**Hand-over after the customer visit: folding camera quadcopter**

The buyer is a toy and gadget firm that packs its own single-cell lithium polymer batteries, 3.7 V, and sells spares. It wants a small quadcopter with a camera that beginners fly indoors and in the garden in still, dry air. It folds to go in a bag. It is a cheap product, and cost decides close calls. Volume is 500,000 a year.

What they ask for:

- Flight time of 0.13 h, just under eight minutes, at an average draw of 14 W or less.
- Flying mass up to 120 g.
- Folded, it goes into their carrying case, 165 x 110 x 60 mm inside, with nothing taken off.
- Open, no more than 300 mm wide or long over the turning blades, so that it passes through doorways.
- Live 720p picture on a phone. The view can be set from level to at least 40 degrees down, and the camera never touches the table when the aircraft stands on it.
- It answers their 2.4 GHz hand transmitter and keeps its height when the stick is let go.
- Lights show which end is the front.
- The user changes the battery without tools, but can't reach the bare cell without one. It charges in an hour from the 5 V micro-USB cable that they already pack.
- It will hit furniture and fingers. Blades must give way, a blocked rotor must not burn its motor, and the user changes a blade with a small screwdriver.
- It survives clumsy landings; reckon with five times its weight on one support.

Our side: we have a tool room, plastics moulding, presses, turning and grinding, wire and sheet work, printing and painting, and a board assembly line. Outside firms supply castings, rubber, foam, fasteners, bearings, small motors, electronics and plating.

The designer's answer:

## What the air asks of the rotors

I design for 110 g in flight: the pieces add up to 106 g, and leads, solder and the parts on the boards to an estimated 3 g. So each rotor carries 27.5 g, or 0.27 N. Ideal hover power falls as the disc grows. For a 110 mm rotor (0.0095 m²) it is 0.27^1.5 / √(2 × 1.2 × 0.0095) = 0.93 W, or 3.7 W for four. The 14 W allowance then needs 27 % efficiency from battery to air, which small brushed motors with gears can reach: by the motor's data, hover takes an estimated 1.2 A at 2.5 V in each, and the electronics 1.5 W, 13.5 W in all.

The other load cases:

- Hard landing: 5 × 1.08 N, 5.4 N on one support.
- Blocked rotor: the motor's stall torque, geared up, tries to fold the arm.
- Full throttle: an estimated 38 g per rotor, 1.4 times the weight in total.

## Choices that set the layout

| Question | Option | Result |
|---|---|---|
| Rotor drive | Direct, 55 mm rotors | A quarter of the disc doubles ideal power to 7.4 W. At the same efficiency that is 28 W and 4 minutes. Out. |
| | **Geared, 110 mm rotors** | 14 W. Chosen. |
| | Brushless motors | Four motor controllers more, in a cheap product. Out. |
| Folding | All arms at one level | Front and rear arms overlap along the body, so one arm must lie outside the other's pod: 2 × 13.7 mm more width, about 123 mm against 110. Out. |
| | **Front arms high, rear arms low** | 96 mm wide. Chosen. |
| Camera angle | Small motor | A drive, leads and a radio channel for a view that can be set before take-off. Out. |
| | **By hand, held by friction** | Chosen. |
| Battery | Fixed cell | No swap. Out. |
| | **Cartridge from the tail** | Chosen. |

The rotor axes stand 160 mm apart across and 130 mm along. Over the blades that gives 270 x 240 mm, with 20 mm between front and rear discs in plan.

## Stacking the body

From the ground up: belly at 4.5 mm, WiFi board at 9.8, tray floor at 16.5, battery from 17.6 to 28.6, flight board at 29.2, then the roof. The front arms sit 26.7 mm higher than the rear ones and turn between tray and upper shell; the rear ones turn between belly and tray. The rear pods stand on the ground. The front pods need legs 29.5 mm long, which fold toward the arm so that they don't stand free in the bag.

## Arms that stay open

The hinge axes are vertical, so lift bends a hinge but can't fold it. Each knuckle turns on a 4.2 mm post, which grows partly from the part below and partly from the part above, with a screw down the middle. A hard landing on a front leg gives 5.4 N × 69 mm over a 7 mm knuckle, about 53 N at each end. The rear knuckle is 9.2 mm tall and sees 42 N.

Moulded walls stop the arm at both ends. A springy tongue, moulded with the body, drops into a notch and presses the arm on its stop. Letting go takes an estimated 45 mN m; a stalled rotor gives 14 by its torque alone.

## Torque at each moving axis

| Axis | Needs | Has |
|---|---|---|
| Rotor, full throttle | about 4 mN m at 6,500 rpm (estimate) | 0.77 × 6 × 0.9 = 4.2 mN m; too close to call, thrust to be measured |
| Arm, rotor blocked | 14 mN m from the torque alone; with the obstacle's push, 14 × 117 / 47 = 35 at the tip of a blade swung back to its stop, and more nearer the axis. The worst case has to be worked out | 45 mN m (estimate) |
| Camera tilt | under 1 mN m (a few grams at 10 mm) | rubber brake: 4 N × 0.8 × 9.3 mm = 30 mN m |

The motor is a coreless brushed type, 7 x 16 mm, standing beside the rotor shaft with its pinion down. Gears of 9 and 54 teeth, module 0.3, put it 9.45 mm from the shaft; the wheel is 16.5 mm across and sets the width of the pod's foot. The shaft runs in two oil-filled bronze bushes.

## Blades that give way

Two blades per rotor swing freely on posts, 120 degrees back, and spin opens them. They yield to a finger and fold away in the bag. Two screws free a pair.

The controller holds each motor to 5 A and all four to 10 A, below the cell's 15 A cut-out. It stops them when one draws over 2.5 A for 0.2 s. That puts 5² × 0.56 Ω × 0.2 s = 2.8 J into a 2.5 g motor, about 3 K on average; the winding itself gets hotter. But a rotor blocked at low throttle can draw just under 2.5 A and is never stopped: 2.5² × 0.56 Ω = 3.5 W, at first about 3 K more each second. The 2.5 A threshold must fall with the throttle, which isn't in the model yet.

## Pieces, materials and processes

At 500,000 a year moulds pay for themselves, even for four different arms.

| Pieces | Material | Process |
|---|---|---|
| Shells, tray, grille, button, arms, covers, legs, hubs, camera and battery cases | ABS | injection moulding |
| Blades | PP, which bends before it breaks | injection moulding |
| Pinion, wheel | acetal, which runs dry | injection moulding |
| Lenses | clear PC | injection moulding |
| Rotor shaft | stainless steel 304 | cold heading, grinding |
| Battery contacts | brass, nickel plated | stamping |
| Boards | FR4 | etching, assembly |
| Pads | foam, NBR rubber | die cutting |

Moulding asks for walls near 1 mm, draft on posts and bores, and hollows that open one way. So the arms open downward and a cover closes them. The tray needs two slides for its rear lugs.

Bought: motors, bushes, cell, camera module, WiFi board, connectors, switch, lamps and 38 tapping screws.

## Battery and wiring

To fly 0.13 h at 14 W and land with 15 % left, the cell must hold 14 W × 0.13 h / (3.7 V × 0.85) = 0.58 Ah; 500 mAh would last 6.7 minutes. So the cell has 600 mAh and is 42 mm long. It sits in a 28 x 64.5 x 11 mm case with its own charger and micro-USB socket. Two screws close the case; a thumb latch lets it out. The socket is inside the body when the battery is fitted, so spares charge outside the aircraft. Two blades under the flight board carry the current.

Each motor's two leads run through its hollow arm and round the knuckle to a keyed plug. A loop in the body takes up the 6 mm that a front arm's fold winds on. The camera's flat cable has its own loop. A barometer under foam holds the height. Two white lamps mark the nose and one lamp the tail.

## Putting it together

1. Build each arm: bushes, motor with pinion, shaft with wheel, hub, leg in front, then the cover.
2. Into the belly go the WiFi board, camera, rear arms and tray; four screws from below.
3. On the tray go the flight board, front arms and nose; push in the plugs from above.
4. Fit the button and upper shell; four more screws from below.
5. Add blades and hub caps, then slide in the battery.

For service, the last four body screws free the roof and give access to the flight board, plugs and front arms.

## Check against the brief

| Target | Verdict |
|---|---|
| 0.13 h flight | Not shown: 0.6 Ah × 3.7 V × 0.85 / 14 W = 0.135 h, with 15 % left in the cell, is only 4 % over; its capacity at 3.8 A has to be measured |
| 14 W average | To be tested |
| 120 g | Met at the design mass of 110 g; to be weighed |
| Case 165 x 110 x 60 mm | Met: 152 x 96 x 53 mm over blades and battery |
| 300 mm open | Met: 270 x 240 mm |
| 40 degrees down | Met: level to 45 |
| Camera clear of table | Met: 4.9 mm at full tilt |
| 720p picture, transmitter, height hold | Parts provided; to be tested |
| Lights show the front | Met by the two white nose lamps; the tail lamp faces up |
| Battery swap, closed cell | Swap met by the thumb latch. Two screws close the case and the gaps beside the latch are 1 mm, but whether fingers can pull it up and bare the cell is to be tested |
| One-hour charge | Missed: 0.6 Ah at 0.28 A takes about two and a half hours. To fill 0.6 Ah in one hour the charger must give more than 0.6 A, since the current tapers off near the end; how much more has to be worked out with a cell and a 5 V supply rated for it, and the heat in the closed case tested. The model that follows still has the slow charger, and it can't be released until that is replaced |
| Blades give way, changed with a screwdriver | Met: they swing back 120 degrees, and two screws free a pair |
| Blocked rotor | Open until the 2.5 A threshold falls with the throttle; then to be tested |
| Hard landing | To be tested |
| Cheap | Not costed; to be done before release |

A weak spot I accept: the rear arms must fold first, and their blade tips then stand 15 mm past the nose. Others stay open. With the shaft dropped in its end play, the hub passes only 0.25 mm over the motor's seat; the tolerances between them must be added up. Gears and bushes are unsealed, and garden dust has yet to be tried on them. The arms' hold depends on plastic tongues, whose wear needs a test.

design.py (build123d, millimetres) builds the pieces and their assembly, and ends with product, the parts list, where each made piece names the folder of its shop programs. Its other words: bodies: what moves as one, the first standing still; joins: how the copies of a body hold; joints: a tree, each at 0 in the pose drawn; stops: copies that meet at the end of a range; couples: gears, screws, belts and cables; followers: pushed along until they touch; cables: drawn only; order: each copy with the way it comes from, and how far; show: about six seconds of the product at work; limbs: a latch, tab or flap that bends as part of its piece; yearly: how many are made in a year; spec: the ratings, loads, sizes and flows of such a product; drives: what moves each axis; tools: tool points with their payload; balances: it walks, flies, swims or balances. Part 1 of 3:

FILE: design.py
"""Folding camera quadcopter: four geared brushed rotors, hand-folded arms and legs, tilting camera, slide-in battery."""
import functools
import math
from collections import namedtuple

from build123d import *


# ---------------------------------------------------------------- general
WALL = 1.0  # ABS mouldings
BOARD = 0.8  # circuit boards
Screw = namedtuple("Screw", "d pilot clear sink boss")
SMALL = Screw(1.4, 1.1, 1.6, 2.9, 3.0)  # wafer-head tapping screw: thread, pilot hole, clearance hole, counterbore, boss
LARGE = Screw(1.7, 1.35, 1.9, 3.6, 3.6)  # pan-head tapping screw
SMALL_LENGTH, PACK_SCREW_LENGTH, LARGE_LENGTH = 4, 5, 8  # each grips two diameters of plastic
SMALL_HEAD_D, SMALL_HEAD_H, SMALL_PITCH = 2.6, 0.5, 0.45
PILOT_DEPTH, PIN_DRAFT = 3.9, 0.6  # of the small screws' holes
LEAD_IN = 0.3  # chamfer of pins and bores
CRUSH_D, CRUSH = 0.9, 0.05  # ribs in the seats of motors, bushes and button, and how far they are crushed; each of these is also trapped both ways

# ---------------------------------------------------------------- body
SEAM_Z = 29  # upper shell on tray
FLOOR_Z = 16.5  # tray on belly
BELLY_Z = 4.5
TAIL_Y = 49.5
SHELL_DRAFT = 3
# Right halves of outlines, from nose to tail: x, y, corner radius.
NOSE_TIP = (0, -73.2, 80)
HEAD = [(22.6, -69.6, 0.6), (24.4, -52, 20), (25.2, -38.4, 4.6)]
WAIST = [(18, -26, 20), (16.8, 16, 20), (20, 31, 10), (20, TAIL_Y, 3)]
SHOULDER_ROOT = (17, -38.4, 1)
KEEL_RIM = [(13.4, -70.6, 0.5), (14.3, -61, 5), (14.3, -47, 2), (16.8, -40.5, 2), *WAIST]
KEEL_FLOOR = [(13, -70.2, 0.5), (13.8, -61, 5), (13.8, -47, 2), (14.6, -40.5, 2), (15.4, -26, 20), (15.4, 16, 20), (19.4, 31, 10), (19.4, TAIL_Y - 0.4, 2.6)]
KEEL_CREASE_Z = 22.5
# Roof sections: y, half width and height of the eave, half width and height of the crease, crown height, bulge of the flank.
ROOF = [(-76, 25, 35.4, 13, 42.2, 43.4, 0.4), (-60, 26, 36.8, 13.5, 43.8, 45.1, 0.5), (-44, 27, 37.2, 13, 43.6, 45.2, 0.6),
        (-28, 24, 35, 11.5, 42.4, 44, 0.9), (-12, 21, 32, 10.5, 40.8, 42.3, 1.1), (4, 20.5, 31, 10, 39.6, 41, 1.2),
        (20, 21.5, 30.5, 10.5, 38.4, 39.7, 1.2), (36, 23, 30, 11, 37, 38.2, 1.1), (52, 23, 29.5, 11, 33.5, 34.5, 0.6)]
SHOULDER = [(-74, 27.9, 28.2), (-38, 21.6, 26)]  # underside: y, height at the keel, height at the edge
SHOULDER_X = (12, 26)
CHIN_Z, CHIN_END_Y = 23, -60.5  # the plate under the grille, and where its cheeks reach the belly
# Belly sections: y, half width at the rim, half width and height of the chine, half width and height of the bottom.
BELLY = [(-47, 13.8, 13.4, 14, 11, 12), (-29, 15.2, 14.2, 9.5, 11, BELLY_Z), (8, 15.4, 14.2, 8.5, 11.5, BELLY_Z),
         (30, 12.6, 12.1, 7, 10.6, BELLY_Z), (45, 12.6, 12.1, 7, 10.6, BELLY_Z)]
TAIL_BLOCK = [(19.4, 39, 1), (19.4, TAIL_Y - 0.4, 2.6)]
REAR_LUG = [(14, 29.5, 0), (22.3, 31.5, 1.5), (22.3, 42.5, 1.5), (14, 44.5, 0)]
REAR_LUG_TOP = 22.7
FOOT_X, FOOT_Y, FOOT_W, FOOT_L = 15.3, 47.8, 2.4, 1.9
VENT_COUNT, VENT_PITCH, VENT_W, VENT_L, VENT_ROWS = 6, 2.7, 1.2, 12, (19.5, 33.5)
BELLY_SCREW = (9, -31)
BELLY_PORTS, BELLY_PORT_D = [(5, -20.5), (10, 7.6)], 1.2
DOWEL, DOWEL_D, DOWEL_H = (12.7, BELLY_SCREW[1]), 1.8, 2.5  # with a lip at the tail, they locate the tray on the belly
TAIL_ROOM_W = 26  # inside the belly, between the rear hinges
TAIL_SCREW = (16.2, 44.8)
TAIL_RIBS = [(8.4, 1.2, -1.2, 0, SEAM_Z), (1.2, 12, 0, -2, SEAM_Z), (1.2, 6.4, 0, 0, 21)]  # brace its post: width, length, offset, foot
WIRE_HATCH = (17, 20, -18)  # opening in the tray's floor: width, length, y
LIP_Y, LIP_L = -24, 8  # locating lips of the upper shell
HINGE_RIBS, HINGE_RIB_T = [(-72, 6.4, -1.5), (-72, 5.6, 1.5), (15, 5, 0), (128, 13, 0)], 1.1  # from each front post: direction, reach and offset
STOP_PAD = [(19, -52, 2), (23.4, -58, 0), (24.2, -49.2, 0), (22, -48.5, 0), (19, -49.2, 0)]  # boxes in the wall that stops the open arm
STOP_CORE = [(20, -51.7, 0.6), (23.2, -56, 0.3), (23.8, -50.4, 0.3), (20, -50.4, 0.4)]  # hollows it up to the roof

# ---------------------------------------------------------------- nose
GRILLE_BACK = -66.5
GRILLE_WALL, GRILLE_PLAY = 1.8, 0.1
SLOT_Z, SLOT_PITCH, SLOT_H, SLOT_WIDTHS = 30.7, 2, 0.8, (26.6, 26.6, 26.6, 26.6, 26, 21)
GRILLE_TAB = (20, 1.2, 1.6)  # width, thickness, depth
LAMP_X, LAMP_Z = 17.8, 34.6
LENS_X, LENS_Z0, LENS_Z1, BROW_X = 15, 31.5, 38.2, 16.8
LAMP_BOARD_Y, LAMP_BOARD_W, LAMP_BOARD_H, LAMP_SCREW_X, LAMP_LEAD_X = -63.6, 40, 6.4, 9, 1.1
LED_D, LED_FLANGE_D, LED_H, LED_PITCH, LED_HOLE = 3, 3.8, 5.16, 2.54, 0.9  # T-1 lamp
TAIL_LAMP_Y, TAIL_LAMP_W, TAIL_LAMP_L, TAIL_LAMP_SEAT = 41, 10, 3, 35
BUTTON_Y, BUTTON_D, BUTTON_Z, BUTTON_H, BUTTON_FLANGE, BUTTON_FLANGE_T = 4, 7, 37.5, 4.2, 0.8, 1.9

# ---------------------------------------------------------------- arms: x along the arm from its hinge, z from the pod's underside
# side: u, underside and top of the arm at each break; belly: u and underside of the cover; block: outline of the low lug round the rotor axis;
# cam: heights of the band that carries the detent's notches; detent: direction of its tongue; screw: the cover's outer screw, from the rotor axis; rib: direction of the pod's rib.
Arm = namedtuple("Arm", "hinge base length sweep fold motor rib side belly block cam detent screw")
FRONT = Arm(hinge=(20, -44), base=28, length=63.8, sweep=-20, fold=100, motor=114, rib=-108,
            side=((0, 1.5, 8.5), (5.8, 1.5, 8.5), (7.5, 1.5, 10), (59, 1.5, 10)), belly=((7, 0), (13, -1.4), (56, 0)),
            block=((-1.7, -5, 0), (-1.7, -15, 1.2), (13, -15, 0.6), (13, -9, 0), (12.3, 3, 0.6), (4, 7.5, 0)), cam=(3.2, 4.4), detent=190, screw=(8.4, -7.4))
REAR = Arm(hinge=(15.5, 37), base=1.3, length=70, sweep=23, fold=-104, motor=82, rib=-93,
           side=((0, 5.4, 13.2), (5, 5.4, 13.2), (6.8, 1.5, 13.2), (10, 1.5, 13.2), (15, 1.5, 14.7), (66, 1.5, 12.3)), belly=((6.8, 0), (13, 0), (63, 0)),
           block=((4, -8, 0), (12.3, -3.4, 0.6), (12.3, 3.4, 0.6), (4, 8, 0)), cam=(13.4, 14.6), detent=162, screw=(10.4, 0))
ARM_SPLIT = 1.5  # arm on cover
ARM_W, ARM_DRAFT, ARM_EDGE = 7.8, 2, 0.7
KNUCKLE_D, KNUCKLE_HUB_D, RELIEF_D, POST_D, STUB_H = 10, 6.4, 8, 4.2, 3.3
POST_PLAY, KNUCKLE_PLAY = 0.1, 0.05  # across a knuckle's bore at both its ends, and over and under it: a hand-set hinge, which its detent keeps from rattling
END_PLAY = 0.15  # each side of a shaft or blade
NECK_L, CHANNEL_W, LEAD_WAY_H = 12, 3, 1.7  # the arm is thick-walled round its leads near the hinge
# The detent's tongue is drawn as moulded, DETENT_PRELOAD into the flank of its notch, so that it presses the arm on its stop.
# Its 45 degree flank rides 0.4 further to let go, which takes about 45 mN m; a stalled rotor's torque is 14.
DETENT_R, DETENT_W, DETENT_PRELOAD = 4.1, 2.5, 0.25  # its nose, from the hinge
FINGER_T, FINGER_TAPER, FINGER_BEVEL, FINGER_SWING = 1.2, 3, 0.4, 4.6  # thickness at the tip, taper of its back, lead-in, degrees that it can bend
NOTCH_SPARE = 0.5  # by which each notch runs on past its stop
POD_R, POD_WAIST, POD_CROWN_R, POD_H = 9.8, (8.7, 12.5), 7.3, 17
POD_STEP_R, POD_STEP_Z, POD_STEP = 7.7, 15.7, 0.3  # the ledge round its crown
BLOCK_H = 6.5
RIB_R, RIB_D, RIB_STEP_Z, RIB_TOP_D, RIB_H = 8.6, 3.8, 7, 2.4, 13.5
TOWER_R, TOWER_H, TOWER_PORT_D = 4.8, 20.4, 3  # motor seat behind the rotor shaft, and the hole that its motor is pushed out by
DUCT_R, DUCT_W, MOTOR_GRIP = 3.65, 2.4, 2.8  # the leads go down a roofed duct between rotor shaft and motor
MOTOR_VENT_W, MOTOR_VENT_Z, MOTOR_VENT_TURN = 3, 7, 60  # let the rotor's wash reach the can
COVER_SCREWS = (17, -14)  # from the hinge and from the rotor axis
COVER_RIBS, RIB_T = (27, 40), 1.2  # from the hinge
COVER_SEAT = 0.5  # depth of their counterbores
BUMP_H = 1.3  # dome under the pinion; the rear pods stand on it
LEG_PIVOT, LEG_PLANE = 1.9, -11.5  # from the rotor axis
LEG_W, LEG_T, LEG_LEAN, LEG_OFFSET, LEG_FOLD = 8, 3, 9, 1.85, 87
LEG_GROOVE_Y, LEG_GROOVE_W, LEG_GROOVE_DEPTH = 1.7, 0.5, 0.3  # across the leg, above its sole
LEG_SOLE = (1, 0.4)  # it lands outboard of the pivot, which presses it open: where the sole starts to rise, and by how much
LEG_PIN_D, LEG_PINS, LEG_FLAT = 2.4, (-2.75, 2.3), 1.7
LEG_HEEL_X, LEG_HEEL_H = (2.3, 7.6), 3.2  # stands between the cheeks of its pocket, which bear 10 N across the foot
LEG_POCKET = (-2.45, 8.35)  # from the pivot
LEG_PAD_L, LEG_PAD_W, LEG_PAD_T, LEG_PAD_R, LEG_PAD_SQUEEZE = 4, 2.6, 2, 0.5, 0.3  # rubber on the tongue's two flats
PIN_PLAY = 0.2  # pins of the legs and the camera in their seats

# ---------------------------------------------------------------- rotor drive
MODULE, PINION_TEETH, WHEEL_TEETH, SHIFT, BACKLASH = 0.3, 9, 54, 0.4, 0.07
RATIO = WHEEL_TEETH / PINION_TEETH
CENTRES = MODULE * (PINION_TEETH + WHEEL_TEETH) / 2
MOTOR_D, MOTOR_L, MOTOR_SHAFT, MOTOR_E, MOTOR_NOSE, MOTOR_Z = 7, 16, 0.8, 3, 2.5, 3.4  # its nose clears the lifted wheel by 0.25
MOTOR_LEAD_R, MOTOR_LEAD_Z, MOTOR_LEAD_LANE = 2.9, 15.2, 0.4  # its leads leave by a notch in the side of its cap
PRESS_FIT = 0.03  # ribbed seats of motors, bushes and button
# Pinion, wheel and hub are pressed on diamond knurls that stand 0.06 a side over their shafts, and so bite 0.04 or more even in the widest moulded bore.
PINION_FIT, WHEEL_FIT, HUB_FIT = 0.04, 0.05, 0.025  # their bores under the plain diameters, as much as acetal and ABS bear
PINION_Z, PINION_L = MOTOR_Z - MOTOR_E, 2.4
WHEEL_Z, WHEEL_FACE, WHEEL_WEB, WHEEL_HUB_D, WHEEL_HUB_L = 1.3, 1.2, 0.9, 4.6, 3.6
WHEEL_GATE_R, WHEEL_GATES, DIMPLE_D, DIMPLE_DEPTH = 4, 3, 1.6, 0.1  # dimples under the web hide the marks of its pin gates
SHAFT_D, SHAFT_SEAT_D, SHAFT_END_D, SHAFT_HEAD_D, SHAFT_HEAD_H, SHAFT_L = 1.96, 2.2, 1.7, 3.2, 0.6, 21
BUSH_BORE, BUSH_D, BUSH_L = 2, 4, 2.5
BUSH_Z = (WHEEL_Z + WHEEL_HUB_L + END_PLAY, POD_H + 0.1 - BUSH_L)
HUB_Z, HUB_W, HUB_STEM_D, HUB_PLATE_T, HUB_CAP_T = TOWER_H + 0.4, 6.4, 4.2, 1.2, 1.4
HUB_FOOT = BUSH_Z[1] + BUSH_L + END_PLAY
BLADE_PIVOT, BLADE_POST_D, BLADE_ROOT_T, BLADE_PLAY = 5.5, 3, 1.5, 0.25
BLADE_SWING = (-120, 122)  # a blade meets its hub there
BLADE_Z = HUB_Z + HUB_PLATE_T + END_PLAY + BLADE_ROOT_T / 2
HUB_TOP = BLADE_Z + BLADE_ROOT_T / 2 + END_PLAY
# Blade sections: distance from the pivot, trailing edge (y, z), leading edge (y, z), thickness, thickness at the edges, camber.
# Near the root the trailing edge stands high, so that a blade which lags to its stop and droops in its play passes over the motor's seat
BLADE = [(2, -2.1, 0, 2.1, 0, 1.4, 1.3, 0), (5, -2.9, -0.2, 2.7, 0.2, 1.4, 1.1, 0.1), (9, -6, -0.6, 4.4, 1.3, 1.2, 0.8, 0.4),
         (15, -8.5, -0.7, 6, 1.9, 1.1, 0.75, 0.8), (23, -10, -3.1, 6.4, 1.9, 1, 0.75, 1.2), (32, -9.2, -3.6, 6, 1.7, 1, 0.75, 1.1),
         (40, -7.8, -2.6, 5.2, 1.4, 0.95, 0.75, 0.9), (46, -5.8, -1.6, 4, 1, 0.9, 0.75, 0.6), (49.5, -3.2, -0.7, 1.8, 0.5, 0.9, 0.75, 0.3)]
# Each rotor: name, arm, side, sense of rotation seen from above, heading of its blades.
Corner = namedtuple("Corner", "name arm side sense heading")
CORNERS = [Corner("front right", FRONT, 1, -1, 80), Corner("front left", FRONT, -1, 1, 2),
           Corner("rear right", REAR, 1, 1, 62), Corner("rear left", REAR, -1, -1, 66)]

# ---------------------------------------------------------------- camera: z along the lens, x along the pivot
CAMERA_Y, CAMERA_POSE, CAMERA_TILT = -57, 7, 45
CAMERA_R, CAMERA_A, CAMERA_HALF_W, CAMERA_PIN_D, CAMERA_PIN_END = 9.3, 14, 12, 3, 13.7
CAMERA_POCKET = (12.3, -69.4, -46.5)  # half width, front and back
OVAL_W, OVAL_H, OVAL_R, BEZEL_D, BEZEL_Z = 11.8, 16.6, 10.3, 10.4, 11.4
OVAL_GROOVE_W, OVAL_GROOVE_DEPTH, OVAL_GROOVE_Z = 0.5, 0.3, 5.4  # beside the surround; it runs out where the surround stands proud
OVAL_PIT_Y, OVAL_PIT_D, OVAL_PIT_Z = 6.7, 1, 7
CAMERA_SLIT = (9, 1.1, 4)  # x, width, length
CAMERA_PORT = (8.6, -4.2, 1.2)  # x, y, diameter
MODULE_W, MODULE_Z, MODULE_T, BARREL_D, BARREL_TOP = 8.4, 1, 3, 7, 10.2
MODULE_RIB_L, MODULE_PLAY = 8, 0.03  # two ribs hold its square body level within half a degree
CAMERA_SCREW_X, CAMERA_FIN_X, CAMERA_FIN_R, CAMERA_FIN_T = 5.9, 2.9, 11.6, 2
BRAKE_W, BRAKE_L, BRAKE_T, BRAKE_SQUEEZE = 10, 6, 2, 0.35  # rubber that bears on the barrel with 4 N and holds 30 mN m
BRAKE_Z = FLOOR_Z + CAMERA_R - BRAKE_SQUEEZE
FORK_W, FORK_H = 1.4, 3.4  # cheeks under the pins
RIBBON_W = 4  # flat cable
WIFI_Y, WIFI_Z, WIFI_W, WIFI_L, WIFI_HOLE = -12, 9.8, 20, 28, (7.5, 11.5)
WIFI_LEADS = (-6.5, -2, 1.6)  # where its supply leads leave it

# ---------------------------------------------------------------- flight board
BOARD_Z = 29.2
FLIGHT_OUTLINE = [(15.5, -26, 1.5), (15.5, 28, 1.5), (5, 28, 1.5), (5, 43.5, 1.5)]
BOARD_SCREW = (12, -4.2)
BOARD_REST, SOCKET_REST_Y = (14.9, 25.5), -25  # ribs under its tail and under its sockets
# Keyed sockets whose plugs go in from above. All lie the same way round, with pin 1, the plus, toward -x.
Socket = namedtuple("Socket", "y width length height poles pitch")
MOTOR_SOCKET, LAMP_SOCKET, VIDEO_SOCKET = Socket(-22.6, 5.4, 5.6, 2.3, 2, 2.2), Socket(-14.2, 4.2, 4.3, 1.4, 2, 1.2), Socket(-23, 5.4, 4.3, 1.4, 3, 1.2)  # the last two are JST ACH
SOCKET_X = (12.4, -12.4, 6.2, -6.2)  # of the four motors
SOCKET_PIN_Y, SOCKET_PIN_W, SOCKET_HOLE = -21, 0.6, 1  # their soldered pins
CONTACT_X, CONTACT_LEGS, CONTACT_T, CONTACT_LEG_W, CONTACT_HOLE = 2, (-6.2, -3.2), 0.6, 1.2, 1.5
CONTACT_Z, CONTACT_H, CONTACT_TIP = 23.8, 2.4, 5.5
AERIAL_PAD, LEAD_HOLE = (12, 25.5), 0.6
BAROMETER_AT, FOAM_D, FOAM_T = (-9, 22), 6.5, 4  # open-cell foam hangs from the roof; the sensor's port presses 1 into its bare underside
FOAM_PLAY, COLLAR_Z = 0.3, 32.6  # the collar that locates it
SWITCH_W, SWITCH_H, SWITCH_BODY_H, SWITCH_PLUNGER_D, SWITCH_TRAVEL = 6, 9.5, 3.5, 3.5, 0.25

# ---------------------------------------------------------------- battery cartridge: y from its front face, z from its underside
PACK_AT = (0, 0.3, FLOOR_Z + WALL + 0.1)
PACK_W, PACK_L, PACK_H, PACK_SEAM, PACK_PLAY = 28, 64.5, 11, 5.5, 0.25
GUIDE_Y = (7, BOARD_REST[1])
RAIL_END_Y, RAIL_LEAD_IN, RAIL_H = 42.6, 3, 5  # rails lead it from the mouth to those ribs
CELL_W, CELL_L, CELL_T, CELL_Y = 25, 42, 7.5, 13.6
CELL_HEAD = 3  # its protection board, taped on in front
PAD_W, PAD_L, PAD_T, PAD_Y = 18, 14, 2, 24
PACK_SCREWS = [(-10.6, 3.6, 3.4, 2.5), (10.6, PACK_L - 2.8, PACK_SEAM, 3.8)]  # x, y, heights of the lower boss and of the head's seat
PACK_BOARD_W, PACK_BOARD_Y0, PACK_BOARD_Y1, PACK_BOARD_Z = 25.4, 1.3, 13.3, 3.4
JACK_W, JACK_L, JACK_H = 8.4, 6.4, 4.2  # blade socket
USB_Y, USB_W, USB_L, USB_H = 7.4, 7.5, 5.2, 2.6  # USB micro-B receptacle
CELL_PADS, CELL_LEAD_HOLE = [(-7.2, 10.1), (-10.6, 10.1)], 1.2  # plus and minus
CHARGE_LAMP, CHARGE_WINDOW_D = (-2.4, 11.6), 1.4
GRIP_W, GRIP_H, GRIP_Y = 18, 1, (PACK_L - 4.6, PACK_L - 1.8)  # ribs for the finger, under its tail
# The latch is a tongue of the lid. Behind the flight board it steps up, so that it frees its barb at about 3 N and stays clear of a swollen cell.
LATCH_W, LATCH_T, LATCH_Y0, LATCH_KNEE, LATCH_Y1 = 15, 1.4, 33, 43.6, PACK_L - 2
LATCH_RISE, LATCH_BARB, LATCH_TRAVEL, LATCH_SWING = 2.4, 1.2, 3.6, 6
THUMB_L, THUMB_H, THUMB_RIBS, THUMB_RIB_H = 5.4, 1.8, 3, 0.6
LATCH_CATCH = TAIL_Y - WALL - PACK_AT[1] - 0.35

UP = (Align.CENTER, Align.CENTER, Align.MIN)
CUT = Mode.SUBTRACT


# ================================================================ features
def tan(degrees):
    return math.tan(math.radians(degrees))


def polar(radius, degrees):
    return radius * math.cos(math.radians(degrees)), radius * math.sin(math.radians(degrees))


def both(x, *rest):
    """A place and its twin on the left."""
    return [(x, *rest), (-x, *rest)]


def whole(half):
    """A symmetric outline from its right half."""
    return [*half, *[(-x, y, r) for x, y, r in reversed(half) if x]]


def oblong(width, length, x=0, y=0, r=0):
    return [(x + i * width / 2, y + j * length / 2, r) for i, j in ((1, -1), (1, 1), (-1, 1), (-1, -1))]


def outline(corners, z=0, inset=0):
    """A face through anticlockwise corners (x, y, radius), drawn in by inset."""
    points, turns = [Vector(x, y, z) for x, y, _ in corners], []
    for before, here, after, corner in zip(points[-1:] + points, points, points[1:] + points[:1], corners):
        a, b = (here - before).normalized(), (after - here).normalized()
        inward = Vector(-a.Y - b.Y, a.X + b.X, 0) / (1 + a.dot(b))
        tip, turn = here + inward * inset, math.atan2(a.cross(b).Z, a.dot(b))
        radius = max(corner[2] - math.copysign(1, turn) * inset, 0.2) if corner[2] else 0
        run = radius * math.tan(abs(turn) / 2)
        turns.append((tip - a * run, tip + (b - a).normalized() * radius * (1 / math.cos(turn / 2) - 1), tip + b * run, radius))
    edges = []
    for (start, middle, end, radius), following in zip(turns, turns[1:] + turns[:1]):
        edges += [Edge.make_three_point_arc(start, middle, end)] if radius else []
        edges.append(Edge.make_line(end, following[0]))
    return Face(Wire(edges))


def tapered(corners, *levels):
    """A drafted extrusion of an outline through levels (z, inset)."""
    return Solid.make_loft([outline(corners, z, inset).outer_wire() for z, inset in levels], ruled=True)


def prism(corners, z0, z1, inset=0):
    return Solid.extrude(outline(corners, z0, inset), (0, 0, z1 - z0))


def faceted(sections):
    """A ruled loft through polygons."""
    return Solid.make_loft([Wire.make_polygon(points) for points in sections], ruled=True)


def peg(x, y, z0, z1, d0, d1=None):
    """An upright round, d0 across at z0 and d1 at z1."""
    foot = Plane((x, y, z0))
    return Solid.make_cone(d0 / 2, d1 / 2, z1 - z0, foot) if d1 and d1 != d0 else Solid.make_cylinder(d0 / 2, z1 - z0, foot)


def rounds(places, *stations):
    """Upright rounds through stations (z, diameter)."""
    stations = sorted(stations)
    return [peg(x, y, z0, z1, d0, d1) for x, y in places for (z0, d0), (z1, d1) in zip(stations, stations[1:])]


def bosses(places, z0, z1, d0, d1=None):
    add([peg(x, y, z0, z1, d0, d1) for x, y in places])


def holes(places, z0, z1, d0, d1=None):
    add([peg(x, y, z0, z1, d0, d1) for x, y in places], mode=CUT)


def pilots(places, mouth, floor, screw):
    """Drafted holes that a tapping screw forms its thread in."""
    (z0, d0), (z1, d1) = sorted([(mouth, screw.pilot + 0.05), (floor, screw.pilot + 0.05 - 2 * abs(floor - mouth) * tan(PIN_DRAFT))])
    holes(places, z0, z1, d0, d1)


def crush_ribs(place, seat_d, mouth, floor):
    """Three round ribs with a lead-in, which grip what is pushed into a seat."""
    spots = [tuple((place * Pos(*polar((seat_d + CRUSH_D) / 2 - CRUSH, turn))).position)[:2] for turn in (0, 120, 240)]
    lead_in = mouth + math.copysign(0.6, floor - mouth)
    (z0, d0), (z1, d1) = sorted([(mouth, CRUSH_D - 0.4), (lead_in, CRUSH_D)])
    bosses(spots, z0, z1, d0, d1)
    bosses(spots, *sorted((lead_in, floor)), CRUSH_D)


def twins(shape):
    return [shape, shape.mirror(Plane.YZ)]


def mirrored(shape, plane):
    with BuildPart() as other:
        add(shape)
        mirror(about=plane, mode=Mode.REPLACE)
    return other.part


# ================================================================ hinges
def knuckle_span(arm):
    """Heights of a knuckle's lower and upper face above the floor."""
    return arm.base + arm.side[0][1], arm.base + max(arm.side[0][2], arm.cam[1])


def half_width(z):
    return ARM_W / 2 - (z - ARM_SPLIT) * tan(ARM_DRAFT)


def swing_room(arm, z0, z1, half0, half1, reach=12):
    """The fan that an arm's neck sweeps; its two straight sides are the arm's stops."""
    first, last = sorted((arm.sweep, arm.sweep + arm.fold))
    middle, hinge = (first + last) / 2, Vector(*arm.hinge)
    points = [Vector(*polar(-half0 / math.sin(math.radians(middle - first)), middle)), Vector(*polar(reach, first)) + Vector(*polar(half0, first - 90)),
              Vector(*polar(1.5 * reach, middle)), Vector(*polar(reach, last)) + Vector(*polar(half0, last + 90))]
    fan = tapered([((hinge + p).X, (hinge + p).Y, 0) for p in points], (z0, 0), (z1, half0 - half1))
    return fan + peg(*arm.hinge, z0, z1, *(KNUCKLE_D + 0.8 + 2 * half - ARM_W for half in (half0, half1)))


def pin_half(places, root, tip, d):
    """A drafted pin with a chamfered tip. Two of them meet inside each knuckle."""
    end = d - 2 * abs(tip - root) * tan(PIN_DRAFT)
    return rounds(places, (root, d), (tip + math.copysign(LEAD_IN, root - tip), end), (tip, end - 2 * LEAD_IN))


def bore_half(places, mouth, floor, d):
    """A bore with a chamfered mouth, drafted like its pin."""
    return rounds(places, (mouth, d + 2 * LEAD_IN), (mouth + math.copysign(LEAD_IN, floor - mouth), d), (floor, d - 2 * abs(floor - mouth) * tan(PIN_DRAFT)))


def finger_section(z, nose, back):
    half, flank = DETENT_W / 2, back - nose - 0.35
    return outline([(nose, -half, 0.3), (nose + flank, -half - flank, 0), (back, -half - flank, 0), (back, half + flank, 0), (nose + flank, half + flank, 0), (nose, half, 0.3), (nose + 0.2, 0, 2)], z).outer_wire()


def detent_finger(arm, tip, root):
    """The springy tongue whose tip drops into the knuckle's notches; it thickens toward its root."""
    length, back = abs(root - tip), DETENT_R + FINGER_T
    sections = [finger_section(tip + math.copysign(FINGER_BEVEL, tip - root), DETENT_R + FINGER_BEVEL, back), finger_section(tip, DETENT_R, back),
                finger_section(root, DETENT_R - length * tan(PIN_DRAFT), back + length * tan(FINGER_TAPER))]
    return Solid.make_loft(sections, ruled=True).moved(Location((*arm.hinge, 0), (0, 0, arm.detent)))


def detent_notch(arm, end):
    """Only the flank that faces the other end of the fold touches the tongue."""
    floor, near, far = DETENT_R + 0.1, DETENT_W / 2 + 0.1 - DETENT_PRELOAD, DETENT_W / 2 + NOTCH_SPARE
    notch = prism([(floor, -near, 0), (floor + 1, -near - 1, 0), (floor + 1, far + 1, 0), (floor, far, 0)], *arm.cam)
    return Rot(0, 0, arm.detent - arm.sweep - end) * (notch if (arm.fold > 0) == (end == 0) else notch.mirror(Plane.XZ))


FRONT_FINGER = (FRONT.base + FRONT.cam[0], 41.2)  # heights of tip and root
REAR_FINGER = (REAR.base + REAR.cam[1], BELLY_Z + WALL)
FRONT_STUB_TOP = knuckle_span(FRONT)[0] - KNUCKLE_PLAY + STUB_H
REAR_STUB_TOP = knuckle_span(REAR)[0] - KNUCKLE_PLAY + STUB_H
FRONT_SCREW_Z, REAR_SCREW_Z, BELLY_SCREW_Z = SEAM_Z - 0.5, BELLY_Z + 1.2, FLOOR_Z - 3  # seats of the body's screws


# ================================================================ upper shell and nose
@functools.cache
def roof(inset=0.0):
    """All that lies under the roof: a crown between two creases, and a rounded flank on each side."""
    sections = []
    for y, eave_x, eave_z, crease_x, crease_z, crown, bulge in ROOF:
        eave, crease = Vector(eave_x - 0.6 * inset, y, eave_z - 0.85 * inset), Vector(crease_x - 0.25 * inset, y, crease_z - 1.04 * inset)
        flank = (eave + crease) / 2 + Vector(crease.Z - eave.Z, 0, eave.X - crease.X).normalized() * bulge
        foot = Vector(eave.X, y, FLOOR_Z - 1)
        left = lambda p: Vector(-p.X, p.Y, p.Z)
        sections.append(Wire([Edge.make_line(foot, eave), Edge.make_three_point_arc(eave, flank, crease),
                              Edge.make_three_point_arc(crease, (0, y, crown - 1.04 * inset), left(crease)),
                              Edge.make_three_point_arc(left(crease), left(flank), left(eave)),
                              Edge.make_line(left(eave), left(foot)), Edge.make_line(left(foot), foot)]))
    return Solid.make_loft(sections)


@functools.cache
def shell_sides(inset=0.0, open_nose=False):
    """The upper shell's outline, drafted upward from the seam."""
    (x0, y0, _), (x1, y1, _) = HEAD[:2]
    reach = ROOF[0][0] + 0.5 - inset
    front = [(x0 + (x1 - x0) * (reach - y0) / (y1 - y0), reach, 0)] if open_nose else [NOSE_TIP, HEAD[0]]
    return tapered(whole([*front, *HEAD[1:], SHOULDER_ROOT, *WAIST]), (SEAM_Z, inset), (SEAM_Z + 18, inset + 18 * tan(SHELL_DRAFT)))


def front_swing_room():
    top = knuckle_span(FRONT)[1] + 2 * END_PLAY
    return twins(swing_room(FRONT, SEAM_Z - 1, top, half_width(SEAM_Z - 1 - FRONT.base), half_width(top - FRONT.base)))


def roof_windows():
    return [peg(0, BUTTON_Y, BUTTON_Z, BUTTON_Z + 5, BUTTON_D + 0.4), prism(oblong(TAIL_LAMP_W, TAIL_LAMP_L, 0, TAIL_LAMP_Y, 1), TAIL_LAMP_SEAT - 1, TAIL_LAMP_SEAT + 4)]


def latch_notch():
    return tapered(oblong(LATCH_W + 1, 3, 0, TAIL_Y - 0.5), (SEAM_Z, 0), (PACK_AT[2] + PACK_H + LATCH_RISE + 0.2, 0.05))


def foam_collar(top):
    """Locates the barometer's foam, which sticks to a cross of ribs in it."""
    (x, y), seat = BAROMETER_AT, BOARD_Z + BOARD + FOAM_T
    bore = FOAM_D + FOAM_PLAY
    collar = peg(x, y, COLLAR_Z, top, bore + 2 * WALL, bore + 2 * WALL + 0.3) - peg(x, y, COLLAR_Z, top, bore, bore - 0.3)
    return [collar, *[tapered(oblong(*size, x, y), (seat, 0), (top, -0.14)) for size in ((bore + 0.6, WALL), (WALL, bore + 0.6))]]


def make_upper_shell():
    pad_z, above = knuckle_span(FRONT)[1] + KNUCKLE_PLAY, 46
    with BuildPart() as inside:
        bosses(both(*FRONT.hinge), pad_z, above, POST_D, POST_D + 0.2)
        for turn, reach, aside in HINGE_RIBS:  # bear on the knuckle, and tie its post to both stops and the roof
            rib = tapered(oblong(reach, HINGE_RIB_T, reach / 2, aside, 0.3), (pad_z, 0), (above, -0.1))
            add(twins(Location((*FRONT.hinge, 0), (0, 0, turn)) * rib & shell_sides(WALL / 2)))
        add(pin_half(both(*FRONT.hinge), pad_z, FRONT_STUB_TOP, POST_D))
        add(foam_collar(above))
        bosses(both(*TAIL_SCREW), FLOOR_Z + WALL, above, LARGE.boss, LARGE.boss + 0.5)
        for width, length, x, y, foot in TAIL_RIBS:
            add(twins(tapered(oblong(width, length, TAIL_SCREW[0] + x, TAIL_SCREW[1] + y), (foot, 0), (above, -0.25))))
        bosses(both(BOARD_REST[0] - 0.5, BOARD_REST[1]), BOARD_Z + BOARD + 0.05, above, 1.6, 2.2)  # hold the flight board's tail down
        add(twins(detent_finger(FRONT, FRONT_FINGER[0], above)))
        add(prism(oblong(TAIL_LAMP_W + 2.4, TAIL_LAMP_L + 2.4, 0, TAIL_LAMP_Y, 2), TAIL_LAMP_SEAT, above))
        add(twins(tapered(oblong(1, 3, 5, GRILLE_BACK + 1.65), (40.5, 0), (above, -0.1))))  # back the grille's top
        add(twins(tapered(oblong(1, LIP_L, WAIST[0][0] - 1.8, LIP_Y + LIP_L / 2), (SEAM_Z - 1.2, 0), (above, -0.15))))
        add(twins(tapered(oblong(1.2, LIP_L, WAIST[0][0] - 1.3, LIP_Y + LIP_L / 2), (SEAM_Z, 0.05), (above, -0.1))))
        brow = prism(oblong(4.4, 8, BROW_X + 2.2 + GRILLE_PLAY, GRILLE_BACK - 4.1), LENS_Z1, above) & shell_sides(0.15)  # over each lens
        add(twins(brow))
        add(roof(WALL / 2), mode=Mode.INTERSECT)
    with BuildPart() as shell:
        add(roof() & shell_sides())
        add(roof(WALL) & shell_sides(WALL, True), mode=CUT)
        add(twins(tapered(STOP_PAD, (SEAM_Z, 0), (above, -0.2)) & roof(WALL / 2) & shell_sides(WALL / 2)))
        add(twins(tapered(STOP_CORE, (SEAM_Z, 0), (above, 0.2)) & roof(WALL + 0.05) & shell_sides(WALL + 0.05)), mode=CUT)
        add([*front_swing_room(), latch_notch()], mode=CUT)
        add(inside.part)
        add(roof_windows(), mode=CUT)
        pilots(both(*FRONT.hinge), FRONT_STUB_TOP, FRONT_SCREW_Z + LARGE_LENGTH + 2.8, LARGE)
        pilots(both(*TAIL_SCREW), FLOOR_Z + WALL, BELLY_SCREW_Z + LARGE_LENGTH + 1.5, LARGE)
    return shell.part


@functools.cache
def nose_blank():
    """What fills the upper shell's open nose: the grille and both lenses."""
    inset = WALL + GRILLE_PLAY
    front = faceted([[(-30, y, z), (30, y, z), (30, y, 50), (-30, y, 50)] for y, z in ((-75, SEAM_Z + 0.15), (GRILLE_BACK, SEAM_Z))])
    return roof(inset) & (shell_sides(inset, True) & shell_sides() & front)


def lens_seat(play=0.0):
    shape = [(LENS_X, LENS_Z0, 0), (30, LENS_Z0, 0), (30, LENS_Z1, 0), (LENS_X, LENS_Z1, 0)]
    return along_y(tapered(shape, (-GRILLE_BACK - 1, play - 0.02), (75, play + 0.12)))


def along_y(shape):
    """Turns a shape drawn in x, z and -y upright."""
    return Plane.XZ.location * shape


def grille_slots():
    return [along_y(prism(oblong(width, SLOT_H, 0, SLOT_Z + k * SLOT_PITCH, 0.3), -GRILLE_BACK + 2, 75)) for k, width in enumerate(SLOT_WIDTHS)]


def make_grille():
    with BuildPart() as hollow:
        add(along_y(tapered([(13.7, SEAM_Z + 1.1, 0.5), (13.7, 40, 0.5), (10.8, 41.3, 2), (-10.8, 41.3, 2), (-13.7, 40, 0.5), (-13.7, SEAM_Z + 1.1, 0.5)],
                            (-GRILLE_BACK, 0), (73, 0.1))))
        add(Pos(0, GRILLE_WALL, 0) * shell_sides(), mode=Mode.INTERSECT)
    with BuildPart() as grille:
        add(nose_blank())
        add(hollow.part, mode=CUT)
        add(twins(lens_seat()), mode=CUT)
        add(twins(along_y(prism(oblong(10, 10, BROW_X + 5, LENS_Z1 + 4), -GRILLE_BACK, 75))), mode=CUT)
        add(grille_slots(), mode=CUT)
        add([along_y(peg(x, LAMP_Z, -LAMP_BOARD_Y, 70.3, SMALL.boss, SMALL.boss + 0.2)) for x, in both(LAMP_SCREW_X)])
        add([along_y(peg(x, LAMP_Z, -LAMP_BOARD_Y, -LAMP_BOARD_Y + PILOT_DEPTH, SMALL.pilot + 0.05, SMALL.pilot - 0.04)) for x, in both(LAMP_SCREW_X)], mode=CUT)
        with Locations((0, GRILLE_BACK - GRILLE_TAB[1] / 2, SEAM_Z - GRILLE_TAB[2])):
            Box(GRILLE_TAB[0], GRILLE_TAB[1], GRILLE_TAB[2] + 0.5, align=UP)
    return grille.part


@functools.cache
def make_right_lens():
    back = -LAMP_BOARD_Y + 1
    with BuildPart() as lens:
        add(nose_blank() & lens_seat(0.05))
        add(along_y(prism([(LENS_X - 0.9, LENS_Z0 - 0.9, 0.5), (21, LENS_Z0 - 0.9, 0.5), (21, 36.6, 0.5), (18.3, LENS_Z1 + 0.9, 0.5), (LENS_X - 0.9, LENS_Z1 + 0.9, 0.5)],
                          back, -GRILLE_BACK)))  # the flange hooks behind the brow
        add(along_y(peg(LAMP_X, LAMP_Z, back, -LAMP_BOARD_Y + 3.7, LED_D + 0.2)), mode=CUT)
        add(along_y(peg(LAMP_X, LAMP_Z, -LAMP_BOARD_Y + 3.7, -LAMP_BOARD_Y + LED_H + 0.05, LED_D + 0.2, 1.8)), mode=CUT)
        with Locations(Location((LAMP_X, -70.1, LAMP_Z), (90, 0, 0)) * Rot(-SHELL_DRAFT, 9, 0)):
            Torus(1.8, 0.35, mode=CUT)  # the ring round the lamp
    return lens.part


def make_left_lens():
    return mirrored(make_right_lens(), Plane.YZ)


def make_tail_lens():
    with BuildPart() as lens:
        add(prism(oblong(TAIL_LAMP_W, TAIL_LAMP_L, 0, TAIL_LAMP_Y, 1), TAIL_LAMP_SEAT, TAIL_LAMP_SEAT + 4, 0.05) & roof())
        with BuildSketch(Plane.XY.offset(TAIL_LAMP_SEAT)):
            with Locations((0, TAIL_LAMP_Y)):
                RectangleRounded(TAIL_LAMP_W + 2.4, TAIL_LAMP_L + 2.4, 2)
        extrude(amount=-1.1)
    return lens.part


def make_power_button():
    with BuildPart() as button:
        Cylinder(BUTTON_D / 2 + BUTTON_FLANGE, BUTTON_FLANGE_T, align=UP)  # captive under the roof
        bosses([(0, 0)], BUTTON_FLANGE_T, BUTTON_H, BUTTON_D, BUTTON_D - 0.15)
        fillet(button.edges().group_by(Axis.Z)[-1], 0.4)
        depth = BOARD_Z + BOARD + SWITCH_H - BUTTON_Z
        holes([(0, 0)], 0, depth, SWITCH_PLUNGER_D - PRESS_FIT)
        crush_ribs(Pos(), SWITCH_PLUNGER_D, 0.1, depth)
    return button.part


# ================================================================ tray and belly
def keel(inset=0.0):
    """The tray's tub: upright sides above a crease, sloping ones below it."""
    rim, floor = whole(KEEL_RIM), whole(KEEL_FLOOR)
    faces = [outline(floor, FLOOR_Z + inset, inset * 0.75), outline(rim, KEEL_CREASE_Z + 0.2 * inset, 0.15 + inset), outline(rim, SEAM_Z, inset)]
    return Solid.make_loft([face.outer_wire() for face in faces], ruled=True)


def shoulders(inset=0.0):
    """The pan under the nose and the front hinges."""
    inner, outer = SHOULDER_X
    underside = faceted([[(inner, y, low + 1.1 * inset), (outer, y, high + 1.1 * inset), (outer, y, 31), (-outer, y, 31), (-outer, y, high + 1.1 * inset), (-inner, y, low + 1.1 * inset)]
                         for y, low, high in SHOULDER])
    return underside & tapered(whole([NOSE_TIP, *HEAD]), (SEAM_Z - 9, inset + 0.45), (SEAM_Z, inset))


def camera_pocket(inset=0.0):
    half, front, back = CAMERA_POCKET
    return tapered(oblong(2 * half, back - front, 0, (front + back) / 2), (FLOOR_Z - 1, inset - 0.12), (SEAM_Z - WALL - inset, inset))


def ribbon_window():
    return tapered(oblong(9.4, 7, 0, CAMERA_POCKET[2] + 2.5), (FLOOR_Z - 1, 0), (SEAM_Z - 3, 0.5))


def battery_mouth():
    return tapered(oblong(PACK_W + 2 * PACK_PLAY, 3, 0, TAIL_Y - 0.5), (FLOOR_Z + WALL, 0), (SEAM_Z, -0.2))


def grille_slot():
    return prism(oblong(GRILLE_TAB[0], GRILLE_TAB[1], 0, GRILLE_BACK - GRILLE_TAB[1] / 2), SEAM_Z - WALL, SEAM_Z, -0.05)


def wire_hatch():
    return prism(oblong(WIRE_HATCH[0], WIRE_HATCH[1], 0, WIRE_HATCH[2], 2), FLOOR_Z, FLOOR_Z + WALL)


def camera_pins():
    return Solid.make_cylinder((CAMERA_PIN_D + PIN_PLAY) / 2, 32, Plane((-16, CAMERA_Y, FLOOR_Z), z_dir=(1, 0, 0)))


def make_tray():
    floor_top, bay, pad_z = FLOOR_Z + WALL, PACK_W / 2 + PACK_PLAY, knuckle_span(REAR)[1] + KNUCKLE_PLAY
    fin_face = Vector(CAMERA_Y, FLOOR_Z) + Vector(*polar(CAMERA_FIN_T, CAMERA_TILT + 90))
    near, far = (fin_face + Vector(*polar(radius, CAMERA_TILT)) for radius in (CAMERA_R + 0.3, CAMERA_FIN_R + 0.1))
    with BuildPart() as room:
        add(keel(WALL) & prism(oblong(60, 100, 0, CAMERA_POCKET[2] + 50), FLOOR_Z, SEAM_Z))
        add(shoulders(WALL) & prism(oblong(60, 40, 0, -43), FLOOR_Z, SEAM_Z))
        add(tapered(oblong(2 * KEEL_RIM[1][0] + 0.4, 30, 0, CAMERA_POCKET[2] + WALL - 15), (FLOOR_Z, -0.2), (SEAM_Z, 0)), mode=CUT)
        holes(both(*FRONT.hinge), FLOOR_Z, SEAM_Z, KNUCKLE_HUB_D + 0.4, KNUCKLE_HUB_D)
        for y in (SOCKET_REST_Y, *GUIDE_Y):
            add(twins(tapered(oblong(8, 1.2, bay + 4, y), (FLOOR_Z, 0), (SEAM_Z, 0.12))), mode=CUT)
        rail = [(bay, GUIDE_Y[1], 0), (bay + 1.15, GUIDE_Y[1], 0), (bay + 1.15, RAIL_END_Y, 0), (bay + 0.6, RAIL_END_Y, 0), (bay, RAIL_END_Y - RAIL_LEAD_IN, 0)]
        add(twins(tapered(rail, (floor_top, 0), (floor_top + RAIL_H, 0.06))), mode=CUT)
        add(twins(tapered(oblong(14, 1.3, 12.5, PACK_AT[1] - 0.67), (FLOOR_Z, 0), (PACK_AT[2] + PACK_SEAM + 1, 0.1))), mode=CUT)  # the battery's stop
    with BuildPart() as tray:
        add(keel())
        add(shoulders())
        add(twins(tapered(REAR_LUG, (FLOOR_Z, 0.3), (REAR_LUG_TOP - 0.6, 0), (REAR_LUG_TOP, 0.6))))
        add(room.part, mode=CUT)
        add(twins(tapered(oblong(1.2, 8.4, REAR_LUG[1][0] - 1.7, REAR.hinge[1], 0.4), (FLOOR_Z, 0), (REAR_LUG_TOP - 1.2, 0.06))), mode=CUT)  # cores the lugs out
        add(camera_pocket(), mode=CUT)
        with BuildSketch(Plane.YZ):  # the chin plate's lower edge and the cheeks behind it
            Polygon((-75, FLOOR_Z - 1), (CHIN_END_Y, FLOOR_Z - 1), (CHIN_END_Y, FLOOR_Z), (-63, FLOOR_Z + 3.5), (CAMERA_POCKET[1] + 0.4, CHIN_Z), (-75, CHIN_Z), align=None)
        extrude(amount=15, both=True, mode=CUT)
        with BuildSketch(Plane.YZ):  # stops the camera's fins
            Polygon(near, far, (far.X + 0.04, SEAM_Z - WALL), (near.X - 0.04, SEAM_Z - WALL), align=None)
        extrude(amount=CAMERA_FIN_X + 1, both=True)
        add(prism(oblong(BRAKE_W + 0.6, BRAKE_L + 0.6, 0, CAMERA_Y, 1), BRAKE_Z + BRAKE_T, SEAM_Z - WALL))  # seat of the camera's brake
        add([ribbon_window(), battery_mouth(), grille_slot(), wire_hatch()], mode=CUT)
        add(camera_pins(), mode=CUT)
        # front hinges
        bosses(both(*FRONT.hinge), SEAM_Z, FRONT_STUB_TOP - STUB_H, KNUCKLE_HUB_D)
        add(pin_half(both(*FRONT.hinge), FRONT_STUB_TOP - STUB_H, FRONT_STUB_TOP, POST_D))
        holes(both(*FRONT.hinge), SEAM_Z - 7, FRONT_SCREW_Z, LARGE.sink + 0.15, LARGE.sink)
        holes(both(*FRONT.hinge), FRONT_SCREW_Z, FRONT_STUB_TOP, LARGE.clear)
        # rear hinges
        bosses(both(*REAR.hinge), pad_z, FLOOR_Z, RELIEF_D, RELIEF_D + 0.2)
        add(pin_half(both(*REAR.hinge), pad_z, REAR_STUB_TOP, POST_D))
        pilots(both(*REAR.hinge), REAR_STUB_TOP, FLOOR_Z - 1, LARGE)
        holes(both(*TAIL_SCREW), FLOOR_Z, floor_top, LARGE.clear)
        # what locates it on the belly
        add(pin_half(both(*DOWEL), FLOOR_Z, FLOOR_Z - DOWEL_H, DOWEL_D))
        add(tapered(oblong(TAIL_ROOM_W - 0.1, 1.5, 0, TAIL_BLOCK[1][1] - WALL - 0.85), (FLOOR_Z - DOWEL_H, LEAD_IN), (FLOOR_Z - 1, 0.04), (FLOOR_Z, 0)))
        # seats of the flight board and of the belly's screws
        bosses(both(*BOARD_SCREW), floor_top, BOARD_Z, SMALL.boss + 0.4, SMALL.boss + 0.1)
        pilots(both(*BOARD_SCREW), BOARD_Z, BOARD_Z - PILOT_DEPTH - 2, SMALL)
        for y in (SOCKET_REST_Y, BOARD_REST[1]):
            add(twins(prism(oblong(1.6, 0.96, bay + 0.92, y), SEAM_Z, BOARD_Z)))
        bosses(both(*BELLY_SCREW), floor_top, floor_top + 5.5, LARGE.boss + 0.2, LARGE.boss)
        pilots(both(*BELLY_SCREW), FLOOR_Z, BELLY_SCREW_Z + LARGE_LENGTH + 0.6, LARGE)
    return tray.part


def belly_hull(inset=0.0):
    sections = []
    for k, (y, rim, chine, chine_z, bottom, bottom_z) in enumerate(BELLY):
        lean, rise = 0.06 * (k == 0), (0.7 if k == 0 else 1.05 if k == 1 else 1) * inset
        half = [(bottom - 0.5 * inset, bottom_z + rise), (chine - inset, chine_z + 0.35 * inset), (rim - inset, FLOOR_Z)]
        sections.append([(x, y + inset * (k == 0) + lean * (FLOOR_Z - z), z) for x, z in half + [(-x, z) for x, z in reversed(half)]])
    tail = tapered(whole(TAIL_BLOCK), (BELLY_Z + inset, 1.2 + inset), (BELLY_Z + 1.5 + inset / 3, 0.35 + inset), (FLOOR_Z, inset))
    return faceted(sections) + (tail & tapered(oblong(TAIL_ROOM_W, 20, 0, TAIL_Y), (BELLY_Z, 0.2), (FLOOR_Z, 0)) if inset else tail)


def rear_swing_room(z0=BELLY_Z - 1):
    half = half_width(BELLY_Z - REAR.base)
    return twins(swing_room(REAR, z0, FLOOR_Z, half + (z0 - BELLY_Z) * 0.015, half + (FLOOR_Z - BELLY_Z) * 0.015))


def belly_vents():
    slots = [prism(oblong(VENT_W, VENT_L, (k - (VENT_COUNT - 1) / 2) * VENT_PITCH, y, 0.5), BELLY_Z, BELLY_Z + WALL) for k in range(VENT_COUNT) for y in VENT_ROWS]
    return slots + [peg(x, y, BELLY_Z, BELLY_Z + 2 * WALL, BELLY_PORT_D) for port in BELLY_PORTS for x, y in both(*port)]


WIFI_SCREWS = [(k * WIFI_HOLE[0], WIFI_Y - k * WIFI_HOLE[1]) for k in (1, -1)]

def make_belly():
    hinge_x, hinge_y = REAR.hinge
    columns = both(*BELLY_SCREW) + both(*TAIL_SCREW)
    with BuildPart() as room:
        add(belly_hull(WALL))
        column = LARGE.sink + 2 * WALL
        add(twins(tapered(oblong(12, column, BELLY_SCREW[0] - column / 2 + 6, BELLY_SCREW[1], column / 2 - 0.1), (BELLY_Z, -0.25), (FLOOR_Z, 0))), mode=CUT)
        holes(WIFI_SCREWS, BELLY_Z, WIFI_Z, SMALL.boss + 0.4, SMALL.boss + 0.2)
        holes([(-x, y) for x, y in WIFI_SCREWS], BELLY_Z, WIFI_Z, 2, 1.6)
    with BuildPart() as belly:
        add(belly_hull())
        add(room.part, mode=CUT)
        with BuildSketch(Plane.YZ.offset(CAMERA_POCKET[0] + 0.1)):  # the fork that carries the camera
            Polygon((CHIN_END_Y, FLOOR_Z), (CHIN_END_Y + 0.4, FLOOR_Z - 1.8), (CHIN_END_Y + 2, FLOOR_Z - FORK_H), (BELLY[0][0] + 0.8, FLOOR_Z - FORK_H), (BELLY[0][0] + 0.8, FLOOR_Z), align=None)
        fork = extrude(amount=FORK_W, dir=(1, 0, 0))
        add(fork.mirror(Plane.YZ))
        add(camera_pins(), mode=CUT)
        add(rear_swing_room(), mode=CUT)
        add(tapered(oblong(TAIL_ROOM_W, 6, 0, hinge_y + 1), (BELLY_Z + WALL, 0.2), (FLOOR_Z, 0)), mode=CUT)  # room for the leads and the detents
        # ears under the rear hinges
        add(twins(prism([(9, hinge_y - 4.6, 0), (hinge_x + 4.6, hinge_y - 4.6, 4.5), (hinge_x + 4.6, hinge_y + 5.4, 4.5), (9, hinge_y + 5.4, 0)], BELLY_Z, BELLY_Z + WALL)))
        bosses(both(*REAR.hinge), BELLY_Z + WALL, REAR_STUB_TOP - STUB_H, KNUCKLE_HUB_D + 0.4, KNUCKLE_HUB_D + 0.2)
        add(pin_half(both(*REAR.hinge), REAR_STUB_TOP - STUB_H, REAR_STUB_TOP, POST_D))
        add(twins(detent_finger(REAR, *REAR_FINGER)))
        holes(both(*REAR.hinge), BELLY_Z, REAR_SCREW_Z, LARGE.sink)
        holes(both(*REAR.hinge), REAR_SCREW_Z, REAR_STUB_TOP, LARGE.clear)
        add(twins(tapered(oblong(FOOT_W, FOOT_L, FOOT_X, FOOT_Y, 0.7), (0, 0.25), (BELLY_Z + 1.4, 0))))
        holes(columns, BELLY_Z, BELLY_SCREW_Z, LARGE.sink + 0.2, LARGE.sink - 0.1)
        holes(columns, BELLY_SCREW_Z, FLOOR_Z, LARGE.clear)
        add(bore_half(both(*DOWEL), FLOOR_Z, FLOOR_Z - DOWEL_H - 2, DOWEL_D + POST_PLAY), mode=CUT)
        pilots(WIFI_SCREWS, WIFI_Z, WIFI_Z - PILOT_DEPTH, SMALL)
        add(belly_vents(), mode=CUT)
    return belly.part


# ================================================================ arms
def beam(arm, inset=0.0):
    sections = []
    for u, low, top in arm.side:
        low, top, edge = (low, top, ARM_EDGE) if not inset else (ARM_SPLIT, top - 1.05 * inset, ARM_EDGE / 3)
        half = [(half_width(low) - inset, low), (half_width(top - edge) - inset, top - edge), (half_width(top - edge) - inset - edge, top)]
        sections.append([(u + 0.4 * inset * bool(u), v, z) for v, z in half + [(-v, z) for v, z in reversed(half)]])
    return faceted(sections)


def pod(arm, inset=0.0):
    crown = [(POD_CROWN_R - inset, POD_H - inset, 0.4)] if inset else [(POD_STEP_R, POD_STEP_Z, 0), (POD_STEP_R - POD_STEP, POD_STEP_Z, 0), (POD_CROWN_R - 0.1, POD_H, 0.9)]
    profile = [(0, ARM_SPLIT, 0), (POD_R - inset, ARM_SPLIT, 0), (POD_WAIST[0] - inset, POD_WAIST[1] - 0.2 * inset, 8), *crown, (0, POD_H - inset, 0)]
    return Pos(arm.length, 0, 0) * Solid.revolve(along_y(outline(profile)), 360, Axis.Z)


def block(arm, *levels):
    return Pos(arm.length, 0, 0) * tapered(arm.block, *levels)


def motor_place(arm):
    """Origin on the motor's axis, x pointing away from the rotor shaft."""
    return Location((arm.length, 0, 0), (0, 0, arm.motor)) * Pos(CENTRES, 0, 0)


def rib_place(arm):
    u, v = polar(RIB_R, arm.rib)
    return [(arm.length + u, v)]


def cover_screws(arm):
    return [(COVER_SCREWS[0], 0), (arm.length + COVER_SCREWS[1], 0), (arm.length + arm.screw[0], arm.screw[1])]


def lead_way(arm):
    """Takes the leads out of the channel and round the knuckle's foot, on the side that the arm folds to."""
    top = arm.side[0][1] + LEAD_WAY_H
    way = tapered([(0, -7, 0), (0, 0, 0), (5.8, 0, 0), (5.8, CHANNEL_W / 2 - 0.2, 0), (3.2, 3.4, 0), (3.2, 7, 0), (-7, 7, 0), (-7, -7, 0)], (ARM_SPLIT, 0), (top, 0.06))
    return (way if arm.fold > 0 else way.mirror(Plane.XZ)) - peg(0, 0, 0, top, KNUCKLE_HUB_D - 0.1, KNUCKLE_HUB_D + 0.1)


def knuckle_relief(arm):
    """Frees the detent's tongue but for its tip, so that it bends over its whole length."""
    root, band = (arm.side[0][2], arm.cam[1]) if arm is FRONT else (ARM_SPLIT, arm.cam[0])
    room = tapered(oblong(6, 14, 3.6), *sorted([(root, 0), (band, 0.15)]))
    (z0, d0), (z1, d1) = sorted([(root, RELIEF_D - 0.2), (band, RELIEF_D + 0.1)])
    return Rot(0, 0, arm.detent - arm.sweep - arm.fold / 2) * room - peg(0, 0, z0, z1, d0, d1)


def motor_vents(arm):
    return [motor_place(arm) * Rot(0, 0, turn) * tapered(oblong(3, MOTOR_VENT_W, MOTOR_D / 2 + 1, 0, 0.3), (MOTOR_VENT_Z, 0), (TOWER_H + 0.5, -0.15)) for turn, in both(MOTOR_VENT_TURN)]


def motor_port(arm):
    return motor_place(arm) * peg(0, 0, MOTOR_Z + MOTOR_L, TOWER_H, TOWER_PORT_D)


def lead_duct(arm, *levels):
    """Lies between the rotor shaft and the motor's seat."""
    length = CENTRES - DUCT_R - 2
    return motor_place(arm) * tapered(oblong(length, DUCT_W, -2 - length / 2, 0, 0.5), *levels)


def leg_pocket(arm, end=LEG_POCKET[1]):
    """Takes the leg's tongue, its heel and its rubber pad."""
    start, roof_z = LEG_POCKET[0], ARM_SPLIT + LEG_FLAT + LEG_PAD_T - LEG_PAD_SQUEEZE
    return tapered(oblong(end - start, LEG_T + PIN_PLAY, arm.length + LEG_PIVOT + (start + end) / 2, LEG_PLANE), (-1, -0.06), (roof_z, 0))


def leg_bore(arm):
    """Blind toward the front."""
    return along_y(peg(arm.length + LEG_PIVOT, ARM_SPLIT, LEG_PINS[0] - LEG_PLANE - 1, LEG_PINS[1] - LEG_PLANE + PIN_PLAY / 2, LEG_PIN_D + PIN_PLAY))
